**Hand-over after the customer visit: home floor-cleaning robot**

The customer sells household appliances through European retail chains. Its buyers have pets, work all day and are tired of emptying a small dust bin. They want a robot vacuum that also mops, with a mains dock that charges it and empties its bin. Volume is 100,000 sets a year.

**Home**
- Hard floors, short rugs and door strips up to 8 mm high; stairs are common.
- It must pass under furniture with 110 mm clearance and between chair legs 370 mm apart.
- Parked, the whole set must stand in a space 370 mm wide, 550 mm deep and 340 mm high.
- It often runs at night, so it must find its way in the dark.

**Performance**
- Suction of at least 2,300 Pa and travel of at least 0.25 m/s.
- 90 minutes of cleaning per charge at normal suction.
- On board: at least 0.35 L of dust and 0.15 L of water. No dripping while it is parked.
- The dock stores at least 1.5 L of dust. The owner must be able to throw it away without meeting loose dust.

**Supply and safety**
- 230 V from a two-pin European socket without earth; the dock may draw 800 W.
- Household appliance safety to EN 60335.

**Mass and cost**
- The set weighs no more than 6 kg, because people carry it home from the shop.
- Factory cost aim is 120 euros a set. The customer will pay for suction and navigation, and not for refinement elsewhere.

**The maker**
Our plant moulds plastics and assembles small appliances. Its presses run one material per tool, so there is no overmoulding. Assembly is by hand on a line, with no skilled fitting or adjustment.

**Design reasoning**

**Two machines that must meet at the floor**

The bin is low in the robot and the dust has to end up in the dock, so I settle that path first. The dock could suck through the floor inlet, but the air would then run backwards past the roller and the inlet flap. I put the bin at the robot's rear with a port in its back wall. The robot backs in, and a soft lip in the dock closes round the port. The tunnel through the tank is about 30 mm long.

For storage, a cyclone cup fails the "no loose dust" request, so it is a bag with a stiff collar. Its body is 164 × 112 × 116 mm, about 2 L with rounded edges. A motor beside the bag would make the dock lower but up to 100 mm wider, the width of its shroud. The 340 mm of height allowed leaves room to stack them, so the motor goes under the bag, and a 32 mm bore riser carries the dust up past it. Carrying dust at 20 m/s takes 804 mm² × 20 m/s = 16 L/s.

The dock's 82 mm impeller at 35,000 rpm has a tip speed of 150 m/s. At a pressure coefficient of 0.55 that is 0.55 × 1.2 × 150² ≈ 15 kPa when blocked. Over the 192 × 140 mm inside its seal, the lid is pulled down with about 400 N. So the lid needs no latch, only a foam seal, but it does need two beams, and the chamber floor needs ribs. Ribs on a 2 mm floor also keep the mass down.

**A round body and what fits inside it**

A round body can turn on the spot between chair legs. A camera would make it flatter but fails in the dark, so a laser scanner turns on top. It brings the height from 78 mm at the deck to 97 mm, still under 110. I choose a triangulation head on a belt-driven rotor at 300 rpm.

The roller lies between the wheels, with 148 mm long blades. Ahead of the wheels it could be longer, but there it would take the battery's place, and its duct to the rear bin would have to run on past the wheels. So the roller stays short, and a side brush at the front right sweeps dirt inward. Its tips pass about 45 mm beyond the rim.

Bin and water share one pull-out tank. The bin is 140 × 63 × 50.5 mm less 54 cm³ for the filter basket, or 0.39 L. Water fills the space round it: about 53 cm² × 50 mm, less the port tunnel, or some 0.2 L. A gravity feed would go on dripping in the dock, so a diaphragm pump feeds four jets above the cloth.

**Wheels, torque and an 8 mm strip**

For loads I allow 3.15 kg for the robot, about 15.5 N on each wheel. To climb an 8 mm edge, a 35 mm radius tyre has a lever of √(35² − 27²) = 22.3 mm, so it needs 0.35 N m. The drive is rated at 0.25 N m and gives 0.6 at its peak. At 490°/s the robot runs at 0.30 m/s.

Brushless wheel motors would last longer, but the cost aim puts that money into the fan. The wheels get 4 W brushed motors and four spur stages, 55:1, alternating acetal and nylon. At peak the last mesh carries 0.6 / 0.0116 = 52 N. On a 4 mm face of module 0.8, with a form factor of about 0.33, that is 49 MPa in the nylon pinion. This is high for moist nylon, although the motor current is already limited to 0.85 A for that peak. So the pinion needs a wider face, or the limit must come down toward the 0.35 N m that the edge takes, and then the gears go on a life test. The wheel is overhung: its 15.5 N puts 27 N on the inner sintered bush, or 0.9 MPa on 8 × 4 mm.

Each gearcase is also the swing arm and drops 26 mm. Its spring pulls with about 10 N on a 40 mm lever, which gives some 6.6 N at the tyre, 63 mm from the pivot. That is less than the wheel's load, so on flat floor the arms rest on their upper stops and the ride height is fixed.

Most of what hangs below the 10 mm floor clearance gets a ramp. The caster's cheeks are skids, the roller guard's ramp starts at 12.4 mm and the mop's at 9 mm. The roller module floats on two pivots and lifts about 5 mm.

The other drives compare as follows. The two fans are rated by input power, so their ratings must also cover the motors' losses:

| Drive | Shaft power needed | Motor |
|---|---|---|
| Roller, 0.03 N m at 1,300 rpm | 4.1 W | 9 W |
| Side brush, 0.04 N m at 150 rpm | 0.6 W | 1.5 W |
| Laser rotor, 0.003 N m at 300 rpm | 0.1 W | 0.4 W |
| Robot fan, 0.008 N m at 26,000 rpm | 22 W | 30 W |
| Dock fan, 0.14 N m at 35,000 rpm | 510 W | 750 W |

The robot's 46 mm impeller has a tip speed of 63 m/s. With the same coefficient, that supports the bought blower's 2,600 Pa.

The bumper is a sensor and not a buffer. At full speed the robot carries ½ × 3.15 × 0.3² = 0.14 J, and the two springs take about 0.0075 J over their 3 mm. The laser and the front infrared sensor have to slow the robot before it touches. Two switches, 35° to either side, tell which flank was hit.

**One material per tool**

At 100,000 a year the shells and gears are injection moulded, mostly ABS with walls of about 2 mm and 0.6° draft. Most bores for pins and bushes end in a parallel length of up to 2.8 mm, so parts press in without fitting. The tyre can't be overmoulded, so it is a separate TPE ring stretched over a keyed hub. The dock's port seal is also its own moulding, glued on. The riser and the roller core are plain tubes, so they are sawn from extrusion and need no mould. Headed pins are cold headed, contacts stamped, and flat seals die cut. The gearcases are mirror images and need two sets of tools, but all the gears, hubs and tyres serve both sides.

The socket has no earth, so the dock is double insulated. Its foot, lower housing and motor shroud are flame-retardant ABS. A hood takes the motor's exhaust to the back wall, away from the power board. The charging contacts carry only a 1 mA probe until the dock recognises the robot.

**Leads, line and repair**

The main board lies at the front with sockets round its edge. Each wheel lead has a slack loop at its arm. Combs under the top shell hold the charging and receiver leads clear of the sliding tank. In the dock, leads have enough length to be plugged before the lower housing and the bag chamber come down.

The robot is built upward from the chassis: wheel modules, roller module, fan, laser unit, board, tank, top shell, bumper. Battery, roller, guard, side brush and mop go in from below. The owner can peel off the guard and swing the roller out. The battery is behind four screws. A wheel module can only be changed with the bumper and top shell off, and the left one needs the fan out too, which I accept for a simpler chassis.

**Against the note**

- *Under 110 mm:* met, 97 mm.
- *Between legs 370 mm apart:* met, 336 mm with a brush tip pointing sideways.
- *Parking space:* met. The set is 336 mm wide and 304 mm high. It is 471 mm deep from brush tip to cord bush, and the cord's bend has room behind.
- *8 mm strips:* to be tested. The peak torque suffices, but the edge asks for a friction coefficient of about 0.8. If the tyres slip, they need a softer TPE. An edge taken at a slant first meets the side brush's hub, which hangs to 3.6 mm above the floor. A bevel up to 6 mm would leave the top 2 mm of the edge against the hub's upright side, so the bevel runs up to 8.6 mm.
- *Short rugs:* not met yet with the mop on, and to be tested without it. The mop can't lift, so the owner must take it off first. That doesn't suit a home with both floors and nobody in, so it stays open: the robot needs a lifting mop or a map that keeps it off rugs, and the customer has yet to say which.
- *Stairs:* not met yet. The front cliff sensors look only 13 mm ahead of the caster's contact. Stopping at 3 m/s² takes 15 mm, so the caster may drop over before the wheels back out. The seats of the bumper's springs leave these sensors only about 3 mm to move forward, so they must be tilted to look far enough ahead to cover the 15 mm and the run before the wheels brake, which has to be measured, and be tried on dark floors and at a stair edge.
- *Darkness:* met by the laser.
- *Suction:* met by the blower's rating, 2,600 Pa; at the floor it is to be tested.
- *Speed:* met, 0.30 m/s.
- *90 minutes:* to be tested. The battery's 46 Wh allows 31 W on average. With about 15 W for everything else, the fan gets half power; at full suction I expect about an hour. Half power leaves about 1,600 Pa, and the customer must still be asked whether that is normal suction. If not, the battery must grow.
- *Dust and water on board:* met, 0.39 L and about 0.2 L.
- *No dripping:* to be tested. A full tank stands up to 56 mm above the jets, so the pump's valves must stay shut against that head, or a shut-off valve has to be added.
- *Dock storage:* met, about 2 L.
- *No loose dust:* to be tested. Dust could fall out of the collar's 32 mm hole as the bag is lifted. So a 36 mm rubber flap inside the bag springs shut when the suction stops, and overlaps the hole by 2 mm all round. Glue doesn't hold on the bag's polypropylene, so two barbed studs fix the flap at one side. It makes each bag a little dearer.
- *230 V:* met, with a 230 V motor and an unearthed CEE 7/17 plug for 10 A.
- *800 W:* not shown yet. An 800 W suction motor would leave nothing for the electronics and for charging, so the motor is rated at 750 W. The dock's 24 V supply gives at most 0.9 A, or 22 W, and takes about 27 W from the mains for it. That makes 777 W by the ratings, and charging can go on while the motor runs. But it leaves the motor only 3% for its tolerance, so the supplier must guarantee at most 773 W, or the motor must be smaller still. The dust transport is to be tested at this power.
- *EN 60335:* to be tested.
- *6 kg:* not shown. The 5.45 kg is only a budget, so the masses of all pieces must be added up and the first set weighed.
- *120 euros:* not costed, which has to be done before release. Brushed drives, shared gears, sawn tubes and the latch-free lid serve it.

Weak spots remain. A full tank moves the centre of mass behind the axle. The mop then carries only about 1.5 N by my estimate, so it wipes and doesn't scrub. With the mop off, two skids catch the tail after 1.6°.  Only the right-hand edge gets a side brush. The roller's motor has to be slid in its slots to tension the belt, which is one adjustment on a line that wants none. At the roller's peak of 0.15 N m the belt pulls with 0.15 / 0.0115 = 13 N. So the motor's screws go in loose, and once the belt is on, a jig pulls the motor with 15 N while they are tightened. This keeps the belt's slack side just taut, and nobody has to judge the tension.

The model that follows doesn't have the tilt of the front cliff sensors yet, because its angle depends on the run before the wheels brake. The tilt must be worked out, made and tested before release. The model also still has the last pinion's 4 mm face and the 0.85 A limit, one of which must change by then, and nothing yet that keeps a wet mop off rugs. The brush hub's bevel, the bag's flap and the dock's smaller motor must be tested by then too, and the jig must be ready before the line starts.

design.py (build123d, millimetres) builds the pieces and their assembly, and ends with product, the parts list, where each made piece names the folder of its shop programs. Part 1 of 4:

FILE: design.py
"""Robot vacuum and mop with its self-emptying dock. The robot's centre is over the origin and its nose points to -y."""
from contextlib import contextmanager
from functools import cache
from math import acos, atan2, cos, degrees, dist, pi, radians, sin, sqrt, tan

from build123d import *


# Mouldings and screws
WALL, DRAFT, TIGHT, PLAY = 2.0, 0.6, 0.04, 0.1
PILOT, CLEAR = 2.3, 3.2  # 2.9 mm thread-forming screws
SMALL_PILOT, SMALL_CLEAR = 1.7, 2.5  # 2.2 mm thread-forming screws
POST_W, POST_CORE, PILOT_DEPTH, TOWER_D = 6.2, 3.6, 9.5, 9.8

# Body
BODY_R, DECK, CEILING, FLOOR, FLOOR_TOP = 163.0, 78.0, 75.5, 10.0, 12.0
TUB_R, SHELF_Z, BAND_Z = 155.0, 26.0, 65.0
DECK_R, LEDGE_R, LEDGE_Z, FLANK_Y = 143.0, 155.5, 76.5, 14.5
PANEL_W, PANEL_END_R, PANEL_SIDE_R, PANEL_CORNER_R, PANEL_Z = 201.0, 140.0, 400.0, 55.0, 77.2
KEY_Y, KEY_W, KEY_H, KEY_PITCH, KEY_PIN = -104.0, 43.0, 19.0, 22.0, (8.0, -131.0)
VENT_Y, VENT_Z, VENT_PITCH, VENT_D = 40.0, 37.0, 5.0, 2.4
STRIP_ANGLE, STRIP_ARC, STRIP_Z, STRIP_W, STRIP_T, STRIP_TAB, STRIP_LEG = 16.4, 17.6, 72.0, 7.0, 1.0, 3.0, 4.0
REAR_WINDOW_W, BAND_SEAM_X = 32.0, 73.0
TOWERS, TOWER_TOP = [(s * x, y) for x, y in ((50, -128), (70, -47.5), (120, 65)) for s in (1, -1)], 64.0
COMB_SPOTS, COMB_RIB, COMB_RIBS = [(85, 70, 0), (85, 100, 0), (54, 130, 90), (22, 130, 90)], (1.2, 3.0, 4.2), (-2.4, 0.0, 2.6)

# Bumper
BUMPER_TRAVEL, BUMPER_END, BUMPER_TOP, BUMPER_INNER_R = 3.0, 11.0, 79.0, 147.5
WINDOW_Z, WINDOW_T, WINDOW_ARC, RAIL_R, SEAM_Z = (42.0, 62.0), 1.0, 188.0, 164.0, 29.0
PEG_R, PEG_ANGLE, PEG_D, PEG_Z, BUMPER_FAN = 151.5, 35.0, 4.0, 64.8, 55.0  # the bumper gives in any direction within BUMPER_FAN of straight back
RIB_R, RIB_ANGLES, TAB_ANGLES = 160.3, (-70, -44, -16, 16, 44, 70), (-34, 0, 34)
BUMPER_GIVE, BUMPER_ROCK = 1.2, 0.8  # a knock on one side: the middle's travel, and the turn about it
LIP_R, LIP_Z, TAB_Z, TONGUE = 158.8, 23.7, 24.4, (152.5, 161.0, -1.0, 9.0)
BUMPER_SPRING_X, BUMPER_SPRING_Z, BUMPER_SEATS = 32.0, 48.0, (-142.6, -158.8)
EYE, EYE_Z, FRONT_EYE_Y, SIDE_EYE = (23.0, 9.0), 52.0, -149.6, (-146.5, -24.0)

# Wheel module; u runs aft from the axle, v up, w outward from the back of the gearcase
WHEEL_R, TYRE_W, RIM_R, LUGS, CASE_X, DROP = 35.0, 16.0, 29.5, 20, 120.0, 24.0
CASE_SPLIT, CASE_STEP, CASE_W, CASE_WALL, CASE_TOP = 9.0, 10.6, 18.6, 1.6, 27.0
LOBE, LOBE_R, NOSE, NOSE_R, END_R = (-50.0, 10.0), 17.0, (-59.0, 10.0), 16.0, 15.0
PIVOT, EYELET = (-63.0, -6.0), (-65.0, 34.0)
CASE_SCREWS = [(-35.0, 23.5), (2.8, 19.0), (-17.0, -7.2), (-50.0, -3.0)]
STAGES = [(0.5, 12, 45), (0.6, 14, 40), (0.7, 13, 30), (0.8, 13, 29)]  # module, pinion, wheel: 55 to 1
STAGE_ANGLES, LAYERS = (192.0, 166.5, 184.5, 145.0), [(2.6, 5.1), (5.4, 8.4), (8.7, 11.6), (12.5, 16.5)]
SHIFT, BACKLASH, GEAR_PIN_D, AXLE_D, JOURNAL_D, JOURNAL_FLATS, BUSH_D, BUSH_L, GEAR_RECESS = 0.3, 0.08, 2.0, 4.0, 8.0, 6.4, 11.0, 4.0, 1.5
MOTOR_BOSS_D, MOTOR_BOSS_PLAY = 6.4, 0.05  # the motor's boss sets the centre distance of the first stage
COVER_BUSH_D, COVER_BUSH_W, GEAR_PIN_L, GEAR_PIN_W = 6.0, (15.5, 17.5), 16.0, (1.0, 1.0, 1.6)
FENDER_R, FENDER_TOP = (36.7, 38.1), 38.2
WELL, CURB_Z, HOOD_TOP, HOOD_WALL, HOOD_EAR = (101.5, 140.3, -40.0, 38.0), 24.0, 75.2, 1.8, 2.9
HOOD_SCREWS, HOOK, SPRING_X, LUG_X = [(110, 45.5), (147, -10)], (20.0, 69.5), 129.8, (101.7, 133.0)
DROP_SWITCH, DROP_SWITCH_Z = (129.0, -46.2), 13.9

# Caster and side brush
CASTER_Y, CASTER_R, CASTER_W, CASTER_TRAIL, CASTER_BUSH = -122.0, 10.0, 12.0, 5.0, (28.0, 41.0)
SKIRT_Z, SKID_Z = 13.0, 2.5
BRUSH, BRUSH_REACH, BRUSH_ARM, BRUSH_ANGLE, BRUSH_SLOPE = (-92.0, -94.0), 80.0, 43.0, 233.0, 6.0
GEARMOTOR_ANGLE, GEARMOTOR_Z, GEARMOTOR_MOTOR, GEARMOTOR_EARS = 140.0, 24.0, -30.0, [(-38, -17), (-8, 17), (11, -11)]

# Roller module
ROLLER, ROLLER_R, CORE_D, CORE_X, TWIST = (-6.0, 19.5), 19.5, 20.0, (-71.0, 83.0), 40.0
ARCH_R, HOUSING_X, GUARD_Z, OPENING = 23.5, (-75.0, 89.8), 7.8, (-93.0, 94.0, -41.0, 21.5)
FLOAT_PIVOT, FLOAT, NOZZLE, NOZZLE_END, CAP_SCREW = (45.0, 27.0), 5.6, (56.0, 18.0), 54.0, (31.5, 37.0)
FLOAT_DOWN, REST_Y, GUARD_RAMP, GUARD_TAB_X = 1.6, -44.5, ((-32.8, 5.8), (-40.4, 12.4)), (-64.0, 76.0)
ROLLER_MOTOR, BELT_X, BELT_CASE_X, PULLEY_TEETH, BELT_PITCH = (36.0, 30.0), (-86.5, -80.5), -88.0, (10, 36), 2.0
DUCT_GROW, BULKHEAD_Y, STUB_BUSH = 3.8, 67.3, (4.0, 6.0, 3.0)
BELT_SCREWS, LATCH_X, LATCH_Z = [(-17.0, 32.5), (14.0, 41.0), (50.0, 22.5)], (-38.0, 52.0), 20.0

# Laser turret
LASER_Y, CAP_R, CAP_Z, COLLAR_R, ROTOR_R, ROTOR_ANGLE = -36.0, 36.5, (89.0, 97.0), 38.4, 30.0, 55.0
LASER_BASE_Z, LASER_BEARING_Z, LASER_BELT_Z, CAP_FOOT_Z, OPTICS_Z, HEAD_Z = 60.0, 65.0, 69.0, 71.0, 84.0, 76.0
LASER_MOTOR_Y, DRUM_R, LASER_PULLEY_R, HEAD_SCREW_X, INDEX_R = 49.0, 31.0, 5.6, 23.0, 27.0
LASER_MOUNTS = [(s * x, y) for x, y in ((46, -10), (24, -38)) for s in (1, -1)]
CAP_EARS = [(s * x, y) for x, y in ((36.5, -21), (32, 27)) for s in (1, -1)]

# Fan, battery, boards and sensors
FAN, FAN_R, FAN_Z, FAN_EARS, FAN_POST_Z, DUCT_Z = (58.0, 33.0), 29.0, (48.5, 64.5), [(35.5, 59.0), (94.0, 29.5)], 50.0, 66.7
BATTERY, BATTERY_ROOF, BATTERY_PLUG, BATTERY_SCREWS = (-57.0, 78.0, -96.0, -57.0), 35.0, (69.0, -76.0), [(-18, -49.5), (18, -49.5), (-38, -103.5), (38, -103.5)]
BOARD_Z, BOARD_T, BOARD_SCREWS = 62.0, 1.6, [(-52, -88), (52, -88), (-30, -116), (30, -116)]
BUMPER_SWITCH, BOARD_X, BOARD_Y, BOARD_STEP_Y = (10.2, -139.3), 104.0, -82.0, -121.0  # the switch's base, across and along the line to its peg
BOARD_HALF = [(BOARD_X, BOARD_Y), (BOARD_X, -106), (84, BOARD_STEP_Y), (40, BOARD_STEP_Y), (40, -143), (32, -149)]
SOCKETS = {  # mouth on the board's edge, and the way it faces
    **{name: (x, BOARD_Y, 90) for name, x in {"left wheel": 85, "fan": 73, "battery": 61, "charge": 43.5, "receiver": 33.5, "laser": -39, "pump": -65, "roller": -73, "right wheel": -85}.items()},
    "speaker": (BOARD_X, -87, 0), "left sensors": (BOARD_X, -98, 0), "side brush": (-BOARD_X, -87, 180), "right sensors": (-BOARD_X, -98, 180), "front sensors": (66, BOARD_STEP_Y, -90)}
SWITCH, SENSOR, RECEIVER, RECEIVER_AT = (12.8, 5.8, 6.5), (16.0, 8.0, 5.0), (7.0, 8.0, 5.0), (4.2, 145.0)
FRONT_CLIFF, CLIFF_R, CLIFF_ANGLE, SPEAKER = (33.5, -130.0), 137.5, 56.0, (70.0, -113.0)  # the outer cliff sensors stand ahead of the tyres
BATTERY_PLUG_SIZE, POGO_SIZE, FLANGE = (10.0, 9.0, 5.0), (12.0, 6.0, 5.0), 1.2

# Tank and mop
TANK_R, TANK_W, TANK_Y, TANK_RIM, TANK_TOP = 162.4, 106.5, 68.0, 62.5, 64.5
WING_X, WING_Y, WING_Z, CHIN_W = 130.0, 75.0, 33.0, 86.0
PORT, PORT_Z, PORT_SEAT_Y = (66.0, 33.0), 30.5, 150.0
BIN_X, BIN_Y, FILTER, FILTER_Y = 70.0, 133.0, (112.0, 38.0, 11.0), 99.0
FILL, PUMP, MOP_PEGS, MOP_CLIP, MOP_CLIP_Z = (86.0, 112.0), (-81.0, 82.0), [(88, 104), (-88, 104)], (99.5, 84.0), 18.0
CATCH_TRAVEL, CATCH_Y, CATCH_Z, CATCH_SEAT_X, POGO = 4.0, 81.5, 48.5, 122.0, (-82.0, 56.0)
DRY_X, DRY_Y, GUIDE_X, GUIDE_Y, GUIDE_H = 86.0, 92.6, (92.5, 94.1), (89.4, 92.2), 8.0
BAY, WELL_Z, LID_LATCH, LID_LATCH_Z, FILTER_RIM, TUBE_D, TUBE_SEAT = (13.0, 150.0), 54.0, (64.5, 92.0), 53.5, 1.5, 2.8, (6.0, 5.5)
RAIL, RAIL_Y, RAIL_Z, FEED_X, JETS, TAIL_SKID = (209.0, 7.0), 76.0, 6.6, -90.0, (-101, -34, 34, 101), (25.0, 149.0, 4.2)
MOP_R, MOP_W, MOP_Y, CLOTH_T, CLOTH_PILE = 162.0, 284.0, 62.0, 3.0, 4.0  # the cloth's pile is pressed to CLOTH_T on the floor
MOP_RAMP = ((60.5, 1.2), (47.0, 9.0))
FILL_VENT_D = 1.3

# Dock
DOCK_W, DOCK_Y, DOCK_SIDE_R, DOCK_FRONT_R, DOCK_CORNER_R, DOCK_BACK_R = 274.0, (109.0, 292.0), 500.0, 2500.0, 31.0, 38.0
FOOT_Z, WAIST, SEAM, RIM_Z, RIM_SLOPE, LID_Z, LID_SLOPE, LID_INSET = 3.0, 130.0, 273.0, 281.0, 6.0, 296.5, 2.5, 7.0
RECESS_R, RECESS_Y, LOWER_INSET, HORN_Z = 215.0, 168.5, 5.0, 48.0
HANDLE, HANDLE_Y, HANDLE_DEPTH, LID_ARCH = (106.0, 64.0), 197.0, 13.0, (98.0, 132.0, 286.0)
SLIT, SLIT_Z, DOCK_WINDOW = (2.4, 20.0), 154.0, (218.0, 63.0, 129.0)
WINDOW_PINS = [(70, 100), (-70, 100)]
MOUTH, MOUTH_Z, MOUTH_FRAME, MOUTH_Y, SEAL_FACE_R = (68.0, 42.0), 34.5, (78.0, 51.0), 172.0, 166.0
CONTACT_ANGLE, CONTACT_W, CONTACT_T, CONTACT_FOOT_Z, CONTACT_SCREW_R = 11.0, 10.0, 0.5, 120.0, 181.0
DOCK_MOTOR, SHROUD_R, SHROUD_Z, SHROUD_EARS = (-58.0, 231.0), 50.0, 100.0, (45, 150, 320)
RISER, RISER_D, TUNNEL_Z, INLET_Z, LEAD_HOLE = (104.0, 200.0), 36.0, 60.0, 235.0, (86.0, 250.0)
CHAMBER, NICHE_X, NICHE_W, NICHE_Z, BAG_Z = (-112.0, 70.0, 132.0, 272.0), 80.0, 74.0, 188.0, 146.0
DOCK_TOWERS, DOCK_JOIN_Z = [(-112, 166), (112, 162), (-2, 274), (118, 240)], 70.0
CHAMBER_SCREWS = [(-92, 168), (52, 182), (-102, 262), (50, 254), (-28, 186), (2, 222)]
DUCT_SCREWS, FEET = [(-44, 180), (2, 214), (70, 172), (80, 229)], [(-100, 154), (96, 157), (-100, 270), (100, 270)]
POWER_BOARD, POWER_Z, POWER_SCREWS = (6.0, 106.0, 226.0, 278.0), 16.0, [(10, 230), (10, 274), (102, 230), (102, 274)]
BEACON_BOARD, BEACON_Z, BEACON_SCREWS = (-10.0, 28.0, 189.0, 207.0), 96.0, [(14, 202.5), (23.5, 193.5)]
BEACON_PITCH, BAFFLE_X, MOTOR_LEAD = 6.0, 3.4, (6.0, 54.0)
LAMP_BOARD, LAMP_Z, LAMP_SCREWS = (-22.0, 22.0, 114.0, 128.0), 139.0, [(-17, 121), (17, 121)]
CORD, PLUG, PLUG_ANGLE, PLUG_L = (80.0, 52.0), (191.0, 76.0, 18.0), -13.0, 56.0
CORD_HOLE_D, CORD_HOLE_FLATS = 12.7, 11.1  # the 1/2 x 7/16 inch double-D hole for strain relief bushes
CORD_GRIP_D, CORD_JAW_L, CORD_SPLIT, CORD_BARB, CORD_GROOVE = 5.0, 6.0, 1.6, 0.6, 2.7

ALONG_X, ALONG_Y = Plane.YZ, Plane.XZ  # ALONG_Y counts toward -y


def lean(height):
    return abs(height) * tan(radians(DRAFT))


def polar(r, angle, about=(0, 0)):
    return about[0] + r * cos(radians(angle)), about[1] + r * sin(radians(angle))


def ahead(r, angle, y=0.0):
    """A point at that angle from the robot's nose."""
    return polar(r, angle - 90, (0, y))


def both(*spots):
    return [(s * x, y) for x, y in spots for s in (1, -1)]


def disc(d, *spots):
    with BuildSketch() as s:
        with Locations(*(spots or [(0, 0)])):
            Circle(d / 2)
    return s.sketch


def oblong(w, h, r=0, *spots):
    with BuildSketch() as s:
        with Locations(*(spots or [(0, 0)])):
            if 2 * r >= min(w, h):
                SlotOverall(max(w, h), min(w, h), rotation=90 * (h > w))
            elif r:
                RectangleRounded(w, h, r)
            else:
                Rectangle(w, h)
    return s.sketch


def rect(x0, x1, y0, y1, r=0, grow=0.0):
    return oblong(abs(x1 - x0) + 2 * grow, abs(y1 - y0) + 2 * grow, r, ((x0 + x1) / 2, (y0 + y1) / 2))


def twin(sketch):
    """The sketch and its image on the other side."""
    return sketch + sketch.mirror(Plane.YZ)


def rounded(sketch, r, where=lambda v: True):
    with BuildSketch() as s:
        add(sketch)
        fillet([v for v in s.vertices() if where(v)], r)
    return s.sketch


def poly(*points, r=0):
    with BuildSketch() as s:
        Polygon(*points, align=None)
        if r:
            fillet(s.vertices(), r)
    return s.sketch


def inset(sketch, by):
    with BuildSketch() as s:
        add(sketch)
        offset(amount=-by, kind=Kind.INTERSECTION)
    return s.sketch


def hull(a, ra, b, rb):
    """Two circles and their common tangents."""
    way, spread = degrees(atan2(b[1] - a[1], b[0] - a[0])), degrees(acos((ra - rb) / dist(a, b)))
    with BuildSketch() as s:
        with BuildLine():
            first = ThreePointArc(*(polar(ra, way + t, a) for t in (spread, 180, -spread)))
            second = ThreePointArc(*(polar(rb, way + t, b) for t in (-spread, 0, spread)))
            Line(first @ 1, second @ 0)
            Line(second @ 1, first @ 0)
        make_face()
    return s.sketch


def sector(r0, r1, middle, arc, about=(0, 0)):
    with BuildSketch() as s:
        with BuildLine():
            inner, outer = (ThreePointArc(*(polar(r, middle + t * arc / 2, about) for t in (-1, 0, 1))) for r in (r0, r1))
            Line(inner @ 0, outer @ 0)
            Line(inner @ 1, outer @ 1)
        make_face()
    return s.sketch


def drafted(sketch, z0, z1, draft=DRAFT, on=Plane.XY):
    """The sketch lies at z0 and narrows toward z1."""
    solids, way = [], (0, 0, 1 if z1 > z0 else -1)
    for face in sketch.faces():
        solid = Solid.extrude(face, (0, 0, z1 - z0))
        if draft:
            solid = solid.draft([f for f in solid.faces() if abs(f.normal_at().Z) < 0.5], Plane((0, 0, 0), z_dir=way), draft)
        solids.append(solid.move(on.offset(z0).location))
    return solids[0] if len(solids) == 1 else Part(solids)


_waiting = []


@contextmanager
def together():
    """Features that don't depend on each other go in at once: first all pads, then all pockets."""
    _waiting.append({Mode.ADD: [], Mode.SUBTRACT: []})
    yield
    for mode, solids in _waiting.pop().items():
        if solids:
            add(solids, mode=mode)


def feature(shape, mode=Mode.ADD):
    if _waiting:
        _waiting[-1][mode] += shape.solids()
    else:
        add(shape, mode=mode)


def pad(sketch, z0, z1, draft=DRAFT, on=Plane.XY, mode=Mode.ADD):
    feature(drafted(sketch, z0, z1, draft, on), mode)


def pocket(sketch, z0, z1, draft=DRAFT, on=Plane.XY):
    pad(sketch, z0, z1, draft, on, Mode.SUBTRACT)


def holes(d, spots, z0, z1, on=Plane.XY):
    pocket(disc(d, *spots), z0, z1, 0, on)


def pilots(d, spots, z0, z1, on=Plane.XY):
    """Cored holes for thread-forming screws, from their mouth at z0."""
    pocket(disc(d + lean(z1 - z0), *spots), z0, z1, on=on)


def seats(d, spots, z0, z1, on=Plane.XY):
    """Bores for pins and bushes: a lead-in at z0, then draft, and parallel for the last 3 mm."""
    way, r = (1 if z1 > z0 else -1), d / 2
    grip = z1 - way * min(2.8, abs(z1 - z0) - 0.5)
    flare = r + 1.2 * lean(grip - z0)
    for spot in spots:
        turned((0, z0), (flare + 0.25, z0), (flare, z0 + way * 0.35), (r, grip), (r, z1), (0, z1), at=spot, on=on, mode=Mode.SUBTRACT)


def spun(*profile, at=(0, 0), on=Plane.XY):
    """A profile of (radius, height) points, or a sketch of one, revolved about the plane's normal."""
    with BuildPart() as p:
        revolve(Plane.XZ * (profile[0] if len(profile) == 1 else poly(*profile)), Axis.Z)
    return on.location * Pos(*at) * Rot(0, 0, 197) * p.part  # the seam lies clear of the features


def turned(*profile, at=(0, 0), on=Plane.XY, mode=Mode.ADD):
    feature(spun(*profile, at=at, on=on), mode)


def bosses(spots, root, top, pilot=PILOT, depth=PILOT_DEPTH):
    """Short screw bosses with their pilot holes."""
    pad(disc(2 * pilot + 1.6, *spots), root, top)
    pilots(pilot, spots, top, top + (depth if top < root else -depth))


def square(side, spots):
    return oblong(side, side, 0, *spots)


def posts(spots, root, top):
    """Tall screw bosses, cored from the far side of the wall that they stand on."""
    way = 1 if top > root else -1
    pad(square(POST_W + 2 * lean(top - root), spots), root, top)
    pilots(PILOT, spots, top, top - way * PILOT_DEPTH)
    pocket(square(POST_CORE + 2 * lean(top - root), spots), root - way * 3, top - way * (PILOT_DEPTH + 1.5))


def towers(spots, root, top):
    """Hollow pillars; the screw's head sits inside, under the top."""
    pad(disc(TOWER_D + 2 * lean(top - root), *spots), root, top)
    pocket(disc(TOWER_D - 3 + 2 * lean(top - root), *spots), root - 3, top - WALL)
    holes(CLEAR, spots, top - 3, top)


def teeth(module, count, shift):
    """Involute teeth, 20 degrees, with one tooth on +x."""
    pitch, pressure = module * count / 2, radians(20)
    base, tip, root = pitch * cos(pressure), pitch + module * (1 + shift), pitch - module * (1.25 - shift)
    involute = lambda a: tan(a) - a
    half = lambda r: degrees((pi / 2 + 2 * shift * tan(pressure) - BACKLASH) / count + involute(pressure) - involute(acos(min(base / r, 1))))
    flank = (root, (root + 2 * pitch + tip) / 4, tip)
    edges = []
    for a in (360 * k / count for k in range(count)):
        up, down = ([polar(r, a + side * half(r)) for r in flank] for side in (-1, 1))
        edges += [Edge.make_three_point_arc(*up), Edge.make_line(up[2], down[2]), Edge.make_three_point_arc(*down[::-1]), Edge.make_line(down[0], polar(root, a + 360 / count - half(root)))]
    return Sketch([Face(Wire(edges))])


def bent(start, heading, thickness, run):
    """Section of a bent strip. run: flat lengths and (angle, inside radius) bends, along the middle of the strip."""
    left, right, at = [], [], start
    side = lambda p, a, s: polar(thickness / 2, a + 90 * s, p)
    for step in run:
        if isinstance(step, tuple):
            turn, r = step[0], step[1] + thickness / 2
            hand = 90 if turn > 0 else -90
            centre = polar(r, heading + hand, at)
            marks = [(polar(r, heading + t - hand, centre), heading + t) for t in (0, turn / 2, turn)]
        else:
            marks = [(at, heading), (polar(step, heading, at), heading)]
        left.append([side(p, a, 1) for p, a in marks])
        right.append([side(p, a, -1) for p, a in marks])
        at, heading = marks[-1]
    with BuildSketch() as s:
        with BuildLine():
            for points in left + right:
                (Line if len(points) == 2 else ThreePointArc)(*points)
            Line(left[0][0], right[0][0])
            Line(left[-1][-1], right[-1][-1])
        make_face()
    return s.sketch


# ---------------------------------------------------------------- Body

GEARMOTOR_AT = Pos(*BRUSH) * Rot(0, 0, GEARMOTOR_ANGLE)
GEARMOTOR_POSTS = [tuple((GEARMOTOR_AT * Pos(*ear)).position)[:2] for ear in GEARMOTOR_EARS]
LASER_POSTS = [(x, y + LASER_Y) for x, y in LASER_MOUNTS]
PIVOT_Y, PIVOT_Z = PIVOT[0], PIVOT[1] + WHEEL_R
STOP_Z = PIVOT_Z - (LOBE[0] - PIVOT[0]) * sin(radians(DROP)) + (LOBE[1] - PIVOT[1]) * cos(radians(DROP)) - LOBE_R
BUMPER_AT = (0, -BUMPER_TRAVEL)
PEGS = both(ahead(PEG_R, PEG_ANGLE))
CLIFFS = [*[Pos(*spot) for spot in both(FRONT_CLIFF)], *[Rot(0, 0, s * CLIFF_ANGLE) * Pos(0, -CLIFF_R) for s in (1, -1)]]
EYES = [Pos(0, FRONT_EYE_Y), Pos(*SIDE_EYE) * Rot(0, 0, -90)]  # backs of the front and wall sensors, which look along their -y
RIBS = [ahead(RIB_R, a, -BUMPER_TRAVEL) for a in RIB_ANGLES]
COMBS = [Pos(x, y) * Rot(0, 0, turn) for x, y, turn in COMB_SPOTS]  # the leads run along their y


def nozzle(grow=0.0):
    return oblong(NOZZLE[0] + 2 * grow, NOZZLE[1] + 2 * grow, 20, (0, FLOAT_PIVOT[1]))


def at_each(places, sketch):
    return Sketch() + [place * sketch for place in places]


def connector_outline(size, at, grow=0.0):
    return oblong(size[0] + 2 * grow + PLAY, size[1] + 2 * grow + PLAY, 0, at)


def battery_cover_outline(grow=0.0):
    ears = [oblong(8 + 2 * grow, 18 + 2 * grow, 9, (x, y + (5 if y < BATTERY[2] else -5))) for x, y in BATTERY_SCREWS]
    return rect(*BATTERY, 2, grow) + ears


def chassis_room():
    """The hollow of the tub, less the walls and seats that meet its sloping side."""
    with BuildPart() as room:
        turned((0, FLOOR_TOP), (145.1, FLOOR_TOP), (152.5, 19.8), (153.1, 75), (0, 75))
        pocket(rect(-109.6, 109.6, 64.9, 170), FLOOR, WING_Z)  # tank bay
        pocket(rect(-109.3, 109.3, 65.14, 80) + rect(-170, 170, 72, 80), WING_Z, TOWER_TOP)
        pocket(rect(-170, 170, 71.76, 74.8), FLOOR, WING_Z)
        pocket(twin(rect(*WELL, 3, WALL)), FLOOR, CURB_Z)  # wheel wells
        pocket(disc(6.4, *both(*HOOD_SCREWS), *GEARMOTOR_POSTS), FLOOR, CURB_Z)
        pocket(oblong(SWITCH[0] + 3, SWITCH[1] + 3, 0, *both(DROP_SWITCH)), FLOOR, DROP_SWITCH_Z + 5)
        pocket(twin(rect(CASE_X + 0.2, DROP_SWITCH[0] - SWITCH[0] / 2 - 0.1, -50.6, -43.4)), FLOOR, STOP_Z)  # drop stop
        for x in LUG_X:  # pivot lugs
            crown = drafted(hull((PIVOT_Y, PIVOT_Z), 3.3, (PIVOT_Y, FLOOR), 3.7), -170, 170, 0, ALONG_X)
            add(crown & drafted(oblong(4.3, 12, 0, *both((x, PIVOT_Y))), FLOOR, PIVOT_Z + 4), mode=Mode.SUBTRACT)
        seat = BUMPER_SEATS[0] - lean(BUMPER_SPRING_Z - FLOOR)
        pocket(twin(rect(BUMPER_SPRING_X - 5, BUMPER_SPRING_X + 5, seat, seat + 2.6) + rect(BUMPER_SPRING_X - 1.1, BUMPER_SPRING_X + 1.1, seat + 1, seat + 6)), FLOOR, BUMPER_SPRING_Z + 5)
        pocket(at_each(EYES, twin(rect(3.9, 6.1, -12, 2))), FLOOR, EYE_Z - SENSOR[1] / 2)  # ribs under the front and wall sensors
        pocket(at_each(EYES, twin(rect(4.4, 5.6, 0.05, 1.4))), EYE_Z - SENSOR[1] / 2, EYE_Z + 1)
    return room.part


def peg_windows():
    """Openings in the floor under the pegs of the bumper's springs."""
    seat = BUMPER_SEATS[0] + lean(BUMPER_SPRING_Z - FLOOR)
    return drafted(twin(rect(BUMPER_SPRING_X - 2.3, BUMPER_SPRING_X + 2.3, seat - 5.5, seat)), FLOOR, BUMPER_SPRING_Z)


def tongue_windows():
    """Openings under the tabs that keep the bumper's ends down."""
    x, _, front, back = TONGUE
    return drafted(twin(rect(x - 3.2, 170, front - 3, back + 4.5)), FLOOR - 1, TAB_Z)


def make_chassis():
    with BuildPart() as p:
        turned((0, FLOOR), (146, FLOOR), (TUB_R - 0.1, 19), (TUB_R, SHELF_Z - 1), (TUB_R - 0.5, LEDGE_Z - WALL), (0, LEDGE_Z - WALL))
        add(chassis_room(), mode=Mode.SUBTRACT)
        # Shelves for the shell's flanks, and tabs that keep the bumper down
        shelves = (disc(2 * BODY_R + 0.6) - disc(2 * TUB_R - 2)) & twin(rect(WING_X + 0.8, 170, FLANK_Y, 170))
        pad(shelves, SHELF_Z - WALL, SHELF_Z, 0)
        end_tabs = (disc(2 * TUB_R + 4.6) - disc(2 * TUB_R - 2)) & twin(rect(140, 170, TONGUE[2] - 5, FLANK_Y + 1))
        pad(end_tabs + [sector(TUB_R - 1, LIP_R + 1, a - 90, 8) for a in TAB_ANGLES], TAB_Z, SHELF_Z, 0)
        with together():
            # Tank bay
            pocket(rect(-107.7, 107.7, 66.8, 175), 75, 9)
            pocket(rect(-135.5, 135.5, 73.9, 175), 75, WING_Z - 0.2)
            pocket(nozzle(DUCT_GROW), -70, -63.5, 0, ALONG_Y)
            pocket(connector_outline(POGO_SIZE, POGO), -70, -60, 0, ALONG_Y)
            pocket(poly((101, WING_Z - 0.2), (115, WING_Z - 6.4), (115, WING_Z + 1), (101, WING_Z + 1)), -125, 125, 0, ALONG_X)  # ramps that lift the tank's wings
            # Wheel wells
            pocket(twin(rect(*WELL, 1.5, 0.1)), CURB_Z + 1, FLOOR - 1)
            pocket(twin(rect(WELL[0] + 1, WELL[1] - 1, WELL[2] - 2.6, WELL[2] + 3)), CURB_Z + 1, 17)
            pocket(twin(rect(131, 160, -77, -50)) - disc(2 * 152), 75, SHELF_Z + 0.5)
            holes(3 - TIGHT, [(PIVOT_Y, PIVOT_Z)], -137, 137, ALONG_X)
            pilots(PILOT, both(*HOOD_SCREWS), CURB_Z, CURB_Z - 8.5)
            pocket(oblong(SWITCH[0] + PLAY, SWITCH[1] + PLAY, 0, *both(DROP_SWITCH)), DROP_SWITCH_Z + 5, DROP_SWITCH_Z, 0)
            # Gaps in the wall: bumper springs, pegs and tongues, sensors, exhaust
            pocket(twin(rect(25, 38.5, -160, -147.4)) + rect(135.8, 160, 43, 69.5), 75, 40)
            pocket(Sketch() + [sector(149, 160, s * PEG_ANGLE - 90, 9) for s in (1, -1)], 75, BOARD_Z)
            feature(tongue_windows(), Mode.SUBTRACT)
            pocket(at_each(EYES, rect(-SENSOR[0] / 2 - 0.35, SENSOR[0] / 2 + 0.35, -12, -0.5)), 75, EYE_Z - SENSOR[1] / 2)
        with together():
            # Roller opening, with room for a fingertip behind each of the guard's tabs, and pivot saddles
            pocket(rect(*OPENING, 3) + rect(OPENING[0], GUARD_TAB_X[0] + 9, 10, 42, 3) + rect(GUARD_TAB_X[1] - 9, GUARD_TAB_X[1] + 9, 10, 42, 3), FLOOR - 1, FLOOR_TOP + 0.5, 0)
            pad(twin(rect(CAP_SCREW[0] - 2, CAP_SCREW[0] + 2, CAP_SCREW[1], FLOAT_PIVOT[0] + 4.6)) + disc(4.9, *both(CAP_SCREW)), FLOOR_TOP, FLOAT_PIVOT[1])
            holes(4.3, [FLOAT_PIVOT], -36, 36, ALONG_X)
            pilots(SMALL_PILOT, both(CAP_SCREW), FLOAT_PIVOT[1], FLOOR_TOP + 1)
            # Battery pocket
            pad(rect(*BATTERY, 4, WALL), FLOOR_TOP, BATTERY_ROOF)
            pad(oblong(12, 15, 5, *[(x, y + (1.5 if y < BATTERY[2] else -1.5)) for x, y in BATTERY_SCREWS]), FLOOR_TOP, FLOOR_TOP + WALL)
            pad(disc(5, *BATTERY_SCREWS), FLOOR_TOP + WALL, 19.5)
            pocket(rect(*BATTERY, 2), FLOOR_TOP, BATTERY_ROOF - WALL)
            pocket(battery_cover_outline(), FLOOR, FLOOR_TOP, 0)
            pilots(SMALL_PILOT, BATTERY_SCREWS, FLOOR_TOP, 18)
            pocket(connector_outline(BATTERY_PLUG_SIZE, BATTERY_PLUG), BATTERY_ROOF - 3, BATTERY_ROOF, 0)
            pocket(connector_outline(BATTERY_PLUG_SIZE, BATTERY_PLUG, FLANGE), BATTERY_ROOF - 3, BATTERY_ROOF - 1, 0)
            # Caster well and bush
            turned((0, FLOOR_TOP), (22, FLOOR_TOP), (21.7, 31), (4.3, 31), (4.1, CASTER_BUSH[1]), (0, CASTER_BUSH[1]), at=(0, CASTER_Y))
            turned((0, FLOOR), (20, FLOOR), (19.7, 29), (4.2, 29), (4, CASTER_BUSH[0]), (2.1, CASTER_BUSH[0]), (2.1, 42), (0, 42), at=(0, CASTER_Y), mode=Mode.SUBTRACT)
            # Side brush drive
            holes(12, [BRUSH], FLOOR, FLOOR_TOP)
            pilots(PILOT, GEARMOTOR_POSTS, GEARMOTOR_Z, GEARMOTOR_Z - 8.5)
            # Cliff sensors and speaker
            pad(at_each(CLIFFS, oblong(SENSOR[0] + 2.6, SENSOR[1] + 2.6, 1)) + disc(23, SPEAKER), FLOOR_TOP, FLOOR_TOP + 3, 0)
            pocket(at_each(CLIFFS, oblong(SENSOR[0] + PLAY, SENSOR[1] + PLAY)) + disc(20.1, SPEAKER), FLOOR_TOP, FLOOR_TOP + 3, 0)
            pocket(at_each(CLIFFS, oblong(SENSOR[0] - 2, SENSOR[1] - 2, 1)) + disc(2, SPEAKER, *[polar(5, a, SPEAKER) for a in range(0, 360, 60)]), FLOOR, FLOOR_TOP, 0)
            # Pillars, and the cheeks that the tank's catches hook behind
            cheek = rect(WING_X + 0.8, 137.2, 72.5, 96) - rect(WING_X, 134.6, 70, CATCH_Y + 3.4)
            pad(twin(cheek & disc(2 * (BODY_R - WALL - 0.4))), SHELF_Z, CATCH_Z + 8)
            towers(TOWERS, FLOOR_TOP, TOWER_TOP)
            posts(LASER_POSTS[:2], FLOOR_TOP, LASER_BASE_Z)
            posts(LASER_POSTS[2:], BATTERY_ROOF, LASER_BASE_Z)
            posts(BOARD_SCREWS[:2], BATTERY_ROOF, BOARD_Z)
            posts(BOARD_SCREWS[2:], FLOOR_TOP, BOARD_Z)
            posts(FAN_EARS, FLOOR_TOP, FAN_POST_Z)
            feature(peg_windows(), Mode.SUBTRACT)
        pad(disc(3.4, *both((BUMPER_SPRING_X, BUMPER_SPRING_Z))), -BUMPER_SEATS[0] - 0.5, -BUMPER_SEATS[0] + 4.5, 0, ALONG_Y)
    return p.part


def make_battery_cover():
    with BuildPart() as p:
        pad(battery_cover_outline(-0.2), FLOOR, FLOOR_TOP, 0)
        holes(SMALL_CLEAR, BATTERY_SCREWS, FLOOR, FLOOR_TOP)
        pad(oblong(1.2, 30, 0, *[(x, sum(BATTERY[2:]) / 2) for x in (-40, 10, 60)]), FLOOR_TOP, FLOOR_TOP + 1, 0)
    return p.part


def panel_outline(grow=0.0):
    shift = PANEL_SIDE_R - PANEL_W / 2
    shape = disc(2 * (PANEL_END_R + grow)) & disc(2 * (PANEL_SIDE_R + grow), (-shift, 0)) & disc(2 * (PANEL_SIDE_R + grow), (shift, 0))
    return rounded(shape, PANEL_CORNER_R + grow, lambda v: abs(v.Y) > 50)


def turret_and_key_holes():
    return disc(2 * COLLAR_R + 0.6, (0, LASER_Y)) + oblong(KEY_W, KEY_H, KEY_H, (0, KEY_Y))


def fan_duct_outline():
    return poly((-64, 74), (4, 74), (26, 52), (26, 12), (80, 12), (80, 104), (62, 124), (-64, 124), r=8)


VENTS = [(VENT_Y + VENT_PITCH * (i + j % 2 / 2), VENT_Z + VENT_PITCH * 0.9 * j) for i in range(8) for j in range(7)]
STRIP_SEAT_R, STRIP_ENDS = BODY_R + 0.1, (STRIP_ANGLE - STRIP_ARC / 2, STRIP_ANGLE + STRIP_ARC / 2)
STRIP_TIPS = [polar(STRIP_SEAT_R - STRIP_T, 90 - a, (s * 1.5 * STRIP_T, -STRIP_LEG)) for s, a in zip((-1, 1), STRIP_ENDS)]


def strip_slots():
    """Each is wider on the side of its tab's bend."""
    return oblong(STRIP_T + 1.2, STRIP_TAB + 0.6, 0, *both(*[(x + s * 0.5, STRIP_Z) for (x, _), s in zip(STRIP_TIPS, (1, -1))]))


def peg_slots():
    """Fans that let the bumper give back and sideways; its springs centre it in their points."""
    with BuildSketch() as s:
        add(poly((0, 0), *[polar(BUMPER_TRAVEL, 90 + k * BUMPER_FAN / 2) for k in range(-2, 3)]))
        offset(amount=PEG_D / 2 + 0.03)
    return at_each([Pos(*peg) for peg in PEGS], s.sketch)


def make_top_shell():
    with BuildPart() as p:
        foot = BODY_R + lean(DECK - SHELF_Z)
        section = poly((0, DECK), (BODY_R, DECK), (foot, SHELF_Z), (foot - WALL, SHELF_Z), (BODY_R - WALL, CEILING), (0, CEILING))
        turned(rounded(section, 1.8, lambda v: v.X > 1 and v.Y == DECK))
        # Sunken ledge that the bumper rides on
        ledge = rounded(rect(-170, 170, -170, FLANK_Y + 2.5) - disc(2 * DECK_R), 5, lambda v: abs(v.X) < 160 and v.Y > 0)
        pad((disc(2 * BODY_R - 2) - disc(2 * DECK_R - 4)) & rect(-170, 170, -170, FLANK_Y + 4.5), LEDGE_Z - WALL, CEILING, 0)
        with together():
            pocket(ledge, LEDGE_Z, DECK + 1, 0)
            pocket(rect(-175, 175, -175, FLANK_Y + lean(DECK - SHELF_Z)) - disc(2 * LEDGE_R + 4), SHELF_Z - 1, DECK)
            pocket(rect(-175, 175, -175, FLANK_Y) - disc(2 * LEDGE_R), LEDGE_Z - 3, DECK, 0)
        with together():
            pocket(peg_slots(), LEDGE_Z - 3, DECK, 0)
            # Panel seat, turret and key
            pocket(panel_outline(0.2), DECK, PANEL_Z, 0)
            pocket(turret_and_key_holes(), CEILING, DECK, 0)
            pad(disc(2.5, *both(KEY_PIN)), CEILING, CEILING - 2.5, 0)
            # Tank opening, docking window and slots for the charging strips
            pocket(rect(-WING_X - 1, WING_X + 1, 70, 175), SHELF_Z - 1, BAND_Z)
            pocket(rect(-REAR_WINDOW_W / 2, REAR_WINDOW_W / 2, 158, 170), BAND_Z - 1, CEILING)
            pocket(strip_slots(), -170, -135, 0, ALONG_Y)
            # Exhaust holes in the left flank
            holes(VENT_D, VENTS, 135, 170, ALONG_X)
            bosses(TOWERS, CEILING, TOWER_TOP, depth=10.5)
            pad(inset(fan_duct_outline(), 1.8) - inset(fan_duct_outline(), 3), CEILING, CEILING - 1.2, 0)  # locates the fan duct
        # Seams on either side of the charging strips
        pocket((disc(2 * BODY_R + 2) - disc(2 * BODY_R - 0.2)) & twin(rect(BAND_SEAM_X - 0.3, BAND_SEAM_X + 0.3, 100, 170)), BAND_Z - 1, DECK, 0)
        # Wall between the two docking receivers, which gives each its own side, and their back stop
        y = RECEIVER_AT[1]
        pad(rect(-0.7, 0.7, y - 1, BODY_R - WALL - 0.5), CEILING, BAND_Z + 1)
        pad(rect(-6, 6, y - 1.4, y), CEILING, CEILING - 3, 0)
        # Combs that grip the charge and receiver leads and keep them out of the tank's way
        pad(at_each(COMBS, oblong(*COMB_RIB[:2], 0, *[(x, 0) for x in COMB_RIBS])), CEILING, CEILING - COMB_RIB[2])
    return p.part


def make_panel():
    with BuildPart() as p:
        pad(panel_outline(), PANEL_Z, DECK + 0.2, 0)
        pad(panel_outline(), DECK + 0.2, DECK + 1.3, 72)
        pocket(turret_and_key_holes(), PANEL_Z, DECK + 2, 0)
    return p.part


def make_key():
    x, y = KEY_PIN
    with BuildPart() as p:
        pad(oblong(2 * x + 7, 6, 6, (0, y)) + twin(rect(x - 1.5, x + 1.5, y, KEY_Y - 5)), CEILING - 1.2, CEILING, 0)  # spring arms
        pad(oblong(KEY_W - 0.6, KEY_H - 0.6, KEY_H, (0, KEY_Y)), CEILING - 1.2, DECK + 1.2, 1)
        fillet(p.edges().group_by(Axis.Z)[-1], 0.6)
        pocket(oblong(KEY_W - 3.6, KEY_H - 3.6, KEY_H, (0, KEY_Y)), CEILING - 1.2, DECK - 0.4, 1)
        pad(disc(2.8, *both((KEY_PITCH / 2, KEY_Y))), DECK - 0.4, BOARD_Z + BOARD_T + 5.55, 1)
        holes(2.6, both(KEY_PIN), CEILING - 2, CEILING)
    return p.part


def make_rear_window():
    with BuildPart() as p:
        turned((BODY_R - WALL, CEILING), (BODY_R, CEILING), (BODY_R + 0.1, BAND_Z), (BODY_R - WALL, BAND_Z))
        pad(rect(-REAR_WINDOW_W / 2, REAR_WINDOW_W / 2, 150, 170, 0, -0.02), BAND_Z - 1, CEILING, mode=Mode.INTERSECT)
    return p.part


STRIP_RUN = [STRIP_LEG, (-90 - STRIP_ENDS[0], STRIP_T), (-STRIP_ARC, STRIP_SEAT_R), (STRIP_ENDS[1] - 90, STRIP_T), STRIP_LEG]


def make_charging_strip():
    face = oblong(2 * (STRIP_SEAT_R + STRIP_T / 2) * sin(radians(STRIP_ARC / 2)), STRIP_W, STRIP_W)
    with BuildPart() as p:
        pad(bent(STRIP_TIPS[0], 90, STRIP_T, STRIP_RUN), -STRIP_W / 2, STRIP_W / 2, 0)
        pad(face + oblong(80, STRIP_TAB), -170, -150, 0, ALONG_Y.rotated((0, 0, -STRIP_ANGLE)), Mode.INTERSECT)
    return p.part


def bumper_eyes(inner):
    """Openings behind the window for the front and wall sensors."""
    return (drafted(oblong(*EYE, 1, (0, EYE_Z)), inner + 5, 170, 0, ALONG_Y), drafted(oblong(*EYE, 1, (SIDE_EYE[1] - BUMPER_TRAVEL / 2, EYE_Z)), -inner, -170, 0, ALONG_X))


def make_bumper():
    low, high = WINDOW_Z
    with BuildPart() as p:
        section = poly((140, BUMPER_TOP), (152, BUMPER_TOP), (BODY_R - 0.1, BUMPER_TOP - 0.5), (BODY_R + 0.1, high), (BODY_R - WINDOW_T, high), (BODY_R - WINDOW_T, low), (RAIL_R - 1, low),
                       (RAIL_R, low - 1.5), (RAIL_R - 0.4, SEAM_Z), (160.3, SEAM_Z), (159.8, LEDGE_Z + 0.3), (140, LEDGE_Z + 0.3))
        turned(rounded(section, 2, lambda v: v.X > 160 and v.Y > DECK), at=BUMPER_AT)
        holes(2 * BUMPER_INNER_R, [(0, 0)], LEDGE_Z, BUMPER_TOP + 1)
        pocket(rect(-180, 180, BUMPER_END - lean(BUMPER_TOP - SEAM_Z), 180), BUMPER_TOP + 1, SEAM_Z - 1)
        # Guide pegs, which also press the switches, spring seats and screw ribs
        under = LEDGE_Z + 0.5
        pad(disc(PEG_D, *PEGS), under, PEG_Z)
        within = disc(2 * (BODY_R - 1.3), BUMPER_AT)
        cheeks = [rect(BUMPER_SPRING_X + s * 3, BUMPER_SPRING_X + s * 5, -170, -156.8) for s in (1, -1)]
        seats = rect(BUMPER_SPRING_X - 4, BUMPER_SPRING_X + 4, -170, BUMPER_SEATS[1] + lean(under - BUMPER_SPRING_Z)) + cheeks
        pad(twin(seats) & within, under, BUMPER_SPRING_Z - 5)
        pad(disc(5, *RIBS) & within, under, SEAM_Z)
        pilots(SMALL_PILOT, RIBS, SEAM_Z, SEAM_Z + 8)
        add(list(bumper_eyes(150)), mode=Mode.SUBTRACT)
    return p.part


def make_bumper_window():
    with BuildPart() as p:
        pad(sector(BODY_R - WINDOW_T, BODY_R, -90, WINDOW_ARC), WINDOW_Z[0] + 0.2, WINDOW_Z[1] - 0.2, 0)
    return p.part


def make_bumper_strip():
    with BuildPart() as p:
        low = LIP_Z - WALL
        outside = [(RAIL_R - 0.7, SEAM_Z), (RAIL_R - 1.1, 24.5), (160.5, low), (154, low)]
        turned(*outside, (154, LIP_Z), (160.7, LIP_Z), (161.3, 24.6), (161.5, SEAM_Z), at=BUMPER_AT)
        holes(2 * LIP_R, [(0, 0)], low - 1, SEAM_Z)
        pocket(rect(-180, 180, BUMPER_END - 0.1, 180), SEAM_Z + 1, 20)
        pad(twin(rect(*TONGUE)) & disc(2 * 160.3, BUMPER_AT), low, LIP_Z, 0)
        add(drafted(disc(6.4, *RIBS), LIP_Z - 0.5, SEAM_Z) & spun(*[(r - 0.5, z) for r, z in outside], (153.5, SEAM_Z), at=BUMPER_AT))
        pocket(disc(4.7, *RIBS), 20, SEAM_Z - WALL)
        holes(SMALL_CLEAR, RIBS, 25, SEAM_Z)
    return p.part


def make_fan_duct():
    with BuildPart() as p:
        pad(fan_duct_outline(), CEILING, DUCT_Z, 1)
        pocket(inset(fan_duct_outline(), 1.6), CEILING, DUCT_Z + 1.6, 1)
        pocket(disc(26, FAN) + oblong(FILTER[0] - 4, FILTER[1] - 4, 3, (0, FILTER_Y)), DUCT_Z, DUCT_Z + 2, 0)
    return p.part


def make_fan_seal():
    with BuildPart() as p:
        pad(disc(38) - disc(26), 0, 3, 0)
    return p.part


def make_tank_seal():
    """Soft open-cell foam, which the tank slides under."""
    with BuildPart() as p:
        pad(oblong(FILTER[0] + 4, FILTER[1] + 4, 3) - oblong(FILTER[0] - 3, FILTER[1] - 3, 1), 0, 3, 0)
    return p.part


def make_fan_mount():
    with BuildPart() as p:
        turned((2, 0), (4.2, 0), (4.2, 1.2), (2.9, 1.2), (2.9, 2.8), (4.2, 2.8), (4.2, 4), (2, 4))
    return p.part


def make_board(outline, screws, d):
    with BuildPart() as p:
        pad(outline, 0, BOARD_T, 0)
        holes(d, screws, 0, BOARD_T)
    return p.part


BOARD_OUTLINE = BOARD_HALF + [(-x, y) for x, y in BOARD_HALF[::-1]]


def make_main_board():
    return make_board(poly(*BOARD_OUTLINE, r=1), BOARD_SCREWS, CLEAR)

# ---------------------------------------------------------------- Wheel modules

def shaft_places():
    """Motor, three idlers and axle, stepped back from the axle by each stage's centre distance."""
    places = [(0.0, 0.0)]
    for (module, pinion, wheel), angle in zip(STAGES[::-1], STAGE_ANGLES[::-1]):
        places.insert(0, polar(module * (pinion + wheel) / 2, angle, places[0]))
    return places


def shaft_turns():
    turns = [0.0]
    for (_, pinion, wheel), angle in zip(STAGES[::-1], STAGE_ANGLES[::-1]):
        turns.insert(0, angle + 180 + 180 / pinion - (turns[0] - angle) * wheel / pinion)
    return turns


SHAFTS, SHAFT_TURNS = shaft_places(), shaft_turns()
GEAR_TOPS = [LAYERS[1][1], LAYERS[2][1], LAYERS[3][1] - GEAR_RECESS]  # the cover's boss reaches into the third gear, and holds its pin at the last mesh
MOTOR_SCREWS = [polar(8.5, STAGE_ANGLES[0] + a, SHAFTS[0]) for a in (90, -90)]


def gear_room_outline():
    waist = polar(LOBE_R, -58, LOBE)
    middle = poly((LOBE[0], CASE_TOP), (3, CASE_TOP), (6.5, 22), polar(END_R, 58), polar(END_R, -104), waist, LOBE)
    return rounded(middle, 4, lambda v: v.X > 2 and v.Y > 25) + disc(2 * LOBE_R, LOBE) + disc(2 * END_R)


def gearcase_outline():
    return gear_room_outline() + hull(NOSE, NOSE_R, (LOBE[0] - 2, LOBE[1]), NOSE_R + 0.4)


@cache
def make_left_gearcase():
    with BuildPart() as p:
        pad(gearcase_outline() + disc(6.6, PIVOT), 0, CASE_SPLIT, 0.8)
        pocket(inset(gearcase_outline(), CASE_WALL), CASE_SPLIT, 1.8)
        # Pivot tube
        pad(disc(6.6, PIVOT), 0, -TYRE_W)
        pad(disc(6.4, PIVOT), 1.8, CASE_SPLIT)
        pocket(disc(3.2 + 2 * lean(CASE_SPLIT + TYRE_W), PIVOT), CASE_SPLIT, -TYRE_W)
        # Ribbed fender over the tyre
        web = poly((-22, 26), (-20, FENDER_TOP), (17.5, FENDER_TOP), (25.4, 31.8), (33.6, 18.4), (13, 4), (4, 18), (2, 26))
        pad(web - inset(gearcase_outline(), 0.8), 0, 1.8, 1.5)
        ribs = oblong(1.1, 10.5, 0, *[(u, 32.75) for u in (-14, -8, -2, 4)]) + [rect(u - 0.55, u + 0.55, 0, 39) for u in (10, 16, 22)]
        rim = inset(web, 0.3)
        pad(((rim - inset(web, 1.4)) + (ribs & rim) + (Rot(0, 0, 50) * rect(14, 42, -0.55, 0.55) & rim)) - inset(gearcase_outline(), 0.8), 1.8, 3.8, 0)
        pad(sector(*FENDER_R, 74, 86), 0, -TYRE_W + 1)
        with together():
            # Seats for motor, gear pins and axle bush
            pad(disc(BUSH_D + 3.6), 1.8, BUSH_L + 1.2, 1)
            seats(BUSH_D - 0.1, [(0, 0)], 0, BUSH_L)
            holes(JOURNAL_D + 0.8, [(0, 0)], BUSH_L, BUSH_L + 2)
            for shaft, (low, _), foot in zip(SHAFTS[1:4], LAYERS, GEAR_PIN_W):
                pad(disc(4.6, shaft), 1.8, low + GEAR_RECESS - 0.2, 1)
                seats(GEAR_PIN_D - 0.03, [shaft], low + GEAR_RECESS - 0.2, foot)
            holes(MOTOR_BOSS_D + MOTOR_BOSS_PLAY, SHAFTS[:1], 0, 1.8)
            holes(2.7, MOTOR_SCREWS, 0, 1.8)
            pad(disc(5.4, *CASE_SCREWS), 1.8, CASE_SPLIT)
            pilots(SMALL_PILOT, CASE_SCREWS, CASE_SPLIT, 2)
    return p.part


@cache
def make_left_gear_cover():
    with BuildPart() as p:
        roof = CASE_W - CASE_WALL
        pad(gearcase_outline() + disc(6.6, PIVOT) + hull(EYELET, 3.2, (EYELET[0] + 4, 22), 4), CASE_SPLIT, CASE_STEP, 0)
        pad(gear_room_outline(), CASE_STEP, CASE_W, 1)
        pocket(inset(gear_room_outline(), CASE_WALL), CASE_SPLIT, roof, 1)
        with together():
            # Pads over the motor shaft and the first two pins
            pad(disc(11.6, SHAFTS[1]) + (disc(10.4, SHAFTS[0]) & rect(-70, SHAFTS[0][0] + 4, 0, 20)) + (disc(4.6, SHAFTS[2]) - disc(2.6, SHAFTS[2])), CASE_W, CASE_W + 0.6, 0)
            for shaft, high, foot in zip(SHAFTS[1:4], GEAR_TOPS, GEAR_PIN_W):
                pad(disc(4.6, shaft), roof, high + 0.2, 1)
                seats(GEAR_PIN_D + 0.04, [shaft], high + 0.2, foot + GEAR_PIN_L + 0.1)
            pad(disc(COVER_BUSH_D + 4), roof, COVER_BUSH_W[0], 0)
            holes(COVER_BUSH_D - 0.06, [(0, 0)], *COVER_BUSH_W)  # the bush is shut in between this shoulder and the gear
            holes(AXLE_D + 1, [(0, 0)], COVER_BUSH_W[1], CASE_W)
            pad(disc(7.2, *CASE_SCREWS), roof + 0.5, CASE_SPLIT, 1)
            pocket(disc(4.8, *CASE_SCREWS), CASE_W, CASE_SPLIT + 1.6, 1)
            holes(SMALL_CLEAR, CASE_SCREWS, CASE_SPLIT, CASE_W)
            holes(3.2, [PIVOT, (-71, 10), (-63.5, 22.5)], CASE_SPLIT, CASE_STEP)
            holes(2.6, [EYELET], CASE_SPLIT, CASE_STEP)
    return p.part


def mirrored(part, plane):
    with BuildPart() as p:
        add(part)
        mirror(about=plane, mode=Mode.REPLACE)
    return p.part


def make_right_gearcase():
    return mirrored(make_left_gearcase(), Plane.XY)


def make_right_gear_cover():
    return mirrored(make_left_gear_cover(), Plane.XY)


def make_motor_pinion():
    with BuildPart() as p:
        pad(teeth(*STAGES[0][:2], SHIFT), 2.2, 6.2, 0)
        holes(2 - TIGHT, [(0, 0)], 2, 7)
    return p.part


def idler(stage):
    """The wheel of one stage with the pinion of the next."""
    with BuildPart() as p:
        pad(teeth(STAGES[stage][0], STAGES[stage][2], -SHIFT), *LAYERS[stage], 0)
        pad(teeth(*STAGES[stage + 1][:2], SHIFT), LAYERS[stage][1], LAYERS[stage + 1][1], 0)
        holes(5.1, [(0, 0)], 0, LAYERS[stage][0] + GEAR_RECESS)
        holes(5.1, [(0, 0)], GEAR_TOPS[stage], CASE_W)
        holes(GEAR_PIN_D + 0.1, [(0, 0)], 0, CASE_W)
    return p.part


def make_first_gear():
    return idler(0)


def make_second_gear():
    return idler(1)


def make_third_gear():
    return idler(2)


def journal_flats(play=0.0):
    return disc(JOURNAL_D - 0.2 + play) & oblong(JOURNAL_FLATS + play, 12)


def make_output_gear():
    (low, high), hub = LAYERS[3], COVER_BUSH_W[0] - 0.2
    with BuildPart() as p:
        pad(teeth(STAGES[3][0], STAGES[3][2], -SHIFT), low, high, 0)
        pocket(disc(17.5) - disc(8), high, high - 1.8, 0)
        holes(9, [(0, 0)], high, hub)
        pad(disc(10.4), low, BUSH_L + 1.4)  # thrust shoulder
        pad(disc(JOURNAL_D - 0.04), BUSH_L + 1.4, -0.5)
        pad(journal_flats(), -0.5, -6)
        for end in (-6, hub):
            seats(AXLE_D - TIGHT, [(0, 0)], end, CASE_SPLIT)
    return p.part


def tyre_keys():
    return Sketch() + [Rot(0, 0, 720 * k / LUGS) * rect(RIM_R - 1.2, RIM_R + 1, -0.9, 0.9) for k in range(LUGS // 2)]


def make_wheel_hub():
    back = -TYRE_W - 1
    with BuildPart() as p:
        turned((0, -0.5), (6, -0.5), (6.5, -1), (27.2, -1), (27.2, -1.5), (28.2, -1.5), (28.2, -1), (RIM_R + 0.1, -1), (RIM_R - 0.1, back), (RIM_R - 1.7, back), (RIM_R - 2, -3.2),
               (6, -3.2), (5.8, -8), (4.2, -9), (4, back), (0, back))
        for a in range(0, 360, 60):
            pad(Rot(0, 0, a) * rect(3.5, RIM_R - 1, -0.7, 0.7), -3, back + 4)
        pad(tyre_keys(), -1, back)
        pocket(journal_flats(0.04), -0.5, -6.2)
        for end in (back, -6.2):
            seats(AXLE_D - TIGHT, [(0, 0)], end, back + 5.4)
    return p.part


def make_tyre():
    with BuildPart() as p:
        pad(disc(2 * WHEEL_R), -TYRE_W - 1, -1, 0)
        groove = poly((WHEEL_R - 2.2, -1.7), (WHEEL_R + 1, -3), (WHEEL_R + 1, 3), (WHEEL_R - 2.2, 1.7))
        pocket(Sketch() + [Rot(0, 0, 360 * (k + 0.5) / LUGS) * groove for k in range(LUGS)], -TYRE_W - 1, -1, 0)
        pocket(disc(2 * RIM_R - 0.5) + tyre_keys(), -TYRE_W - 1, -1, 0)  # stretched on, it grows by 0.2 and clears the fender by 1.5
    return p.part


def hood_shape(wall):
    """Outside of the hood, or with a wall its inside; it is open toward the motor and the spring."""
    x0, x1, y0, y1 = WELL
    step, side, back = CASE_X + 6.6 - wall, x0 - WALL + wall, y1 + WALL - wall
    with BuildPart() as p:
        pad(rounded(poly((side, y0 + 2), (CASE_X + 2, y0 + 2), (CASE_X + 2, -16), (step, -16), (step, back), (side, back)), 3.4 - wall, lambda v: v.Y > 0), CURB_Z, HOOD_TOP - wall)
        pad(rounded(rect(CASE_X, x1 + WALL - wall, -16, back), 3.4 - wall, lambda v: v.Y > 0 and v.X > x1 - 5), CURB_Z, WHEEL_R + CASE_TOP + HOOD_WALL - wall)
    return p.part


@cache
def make_left_hood():
    roof = WHEEL_R + CASE_TOP + HOOD_WALL
    with BuildPart() as p:
        add(hood_shape(0))
        pad(Sketch() + [hull(ear, 3.9, root, 3.8) for ear, root in zip(HOOD_SCREWS, ((110, 38), (140, HOOD_SCREWS[1][1])))], CURB_Z, CURB_Z + HOOD_EAR, 0)
        add(hood_shape(HOOD_WALL), mode=Mode.SUBTRACT)
        holes(CLEAR, HOOD_SCREWS, CURB_Z, CURB_Z + HOOD_EAR)
        pad(disc(3, (SPRING_X, HOOK[0])) + rect(SPRING_X - 0.7, SPRING_X + 0.7, HOOK[0], HOOK[0] + 7), roof, HOOK[1] - 1.5, 1)  # spring post
        pad(disc(2.8, (SPRING_X, HOOK[0])), HOOK[1] - 1.5, HOOK[1] + 3.5, 1)
    return p.part


def make_right_hood():
    return mirrored(make_left_hood(), Plane.YZ)


def coil(outer, wire, length):
    with BuildPart() as p:
        pad(disc(outer) - disc(outer - 2 * wire), 0, length, 0)
    return p.part


ARM_SPRING = dict(wire=0.75, outer=6.8, active_coils=50, free_length=49, fitted_length=HOOK[0] - EYELET[0] - 4.6, ends="hooks", initial_tension=2.5)
BUMPER_SPRING = dict(wire=0.4, outer=5, active_coils=11, free_length=20.7, fitted_length=round(BUMPER_SEATS[0] - BUMPER_SEATS[1], 1), ends="closed")
CATCH_WALL_X = TANK_W + 0.35
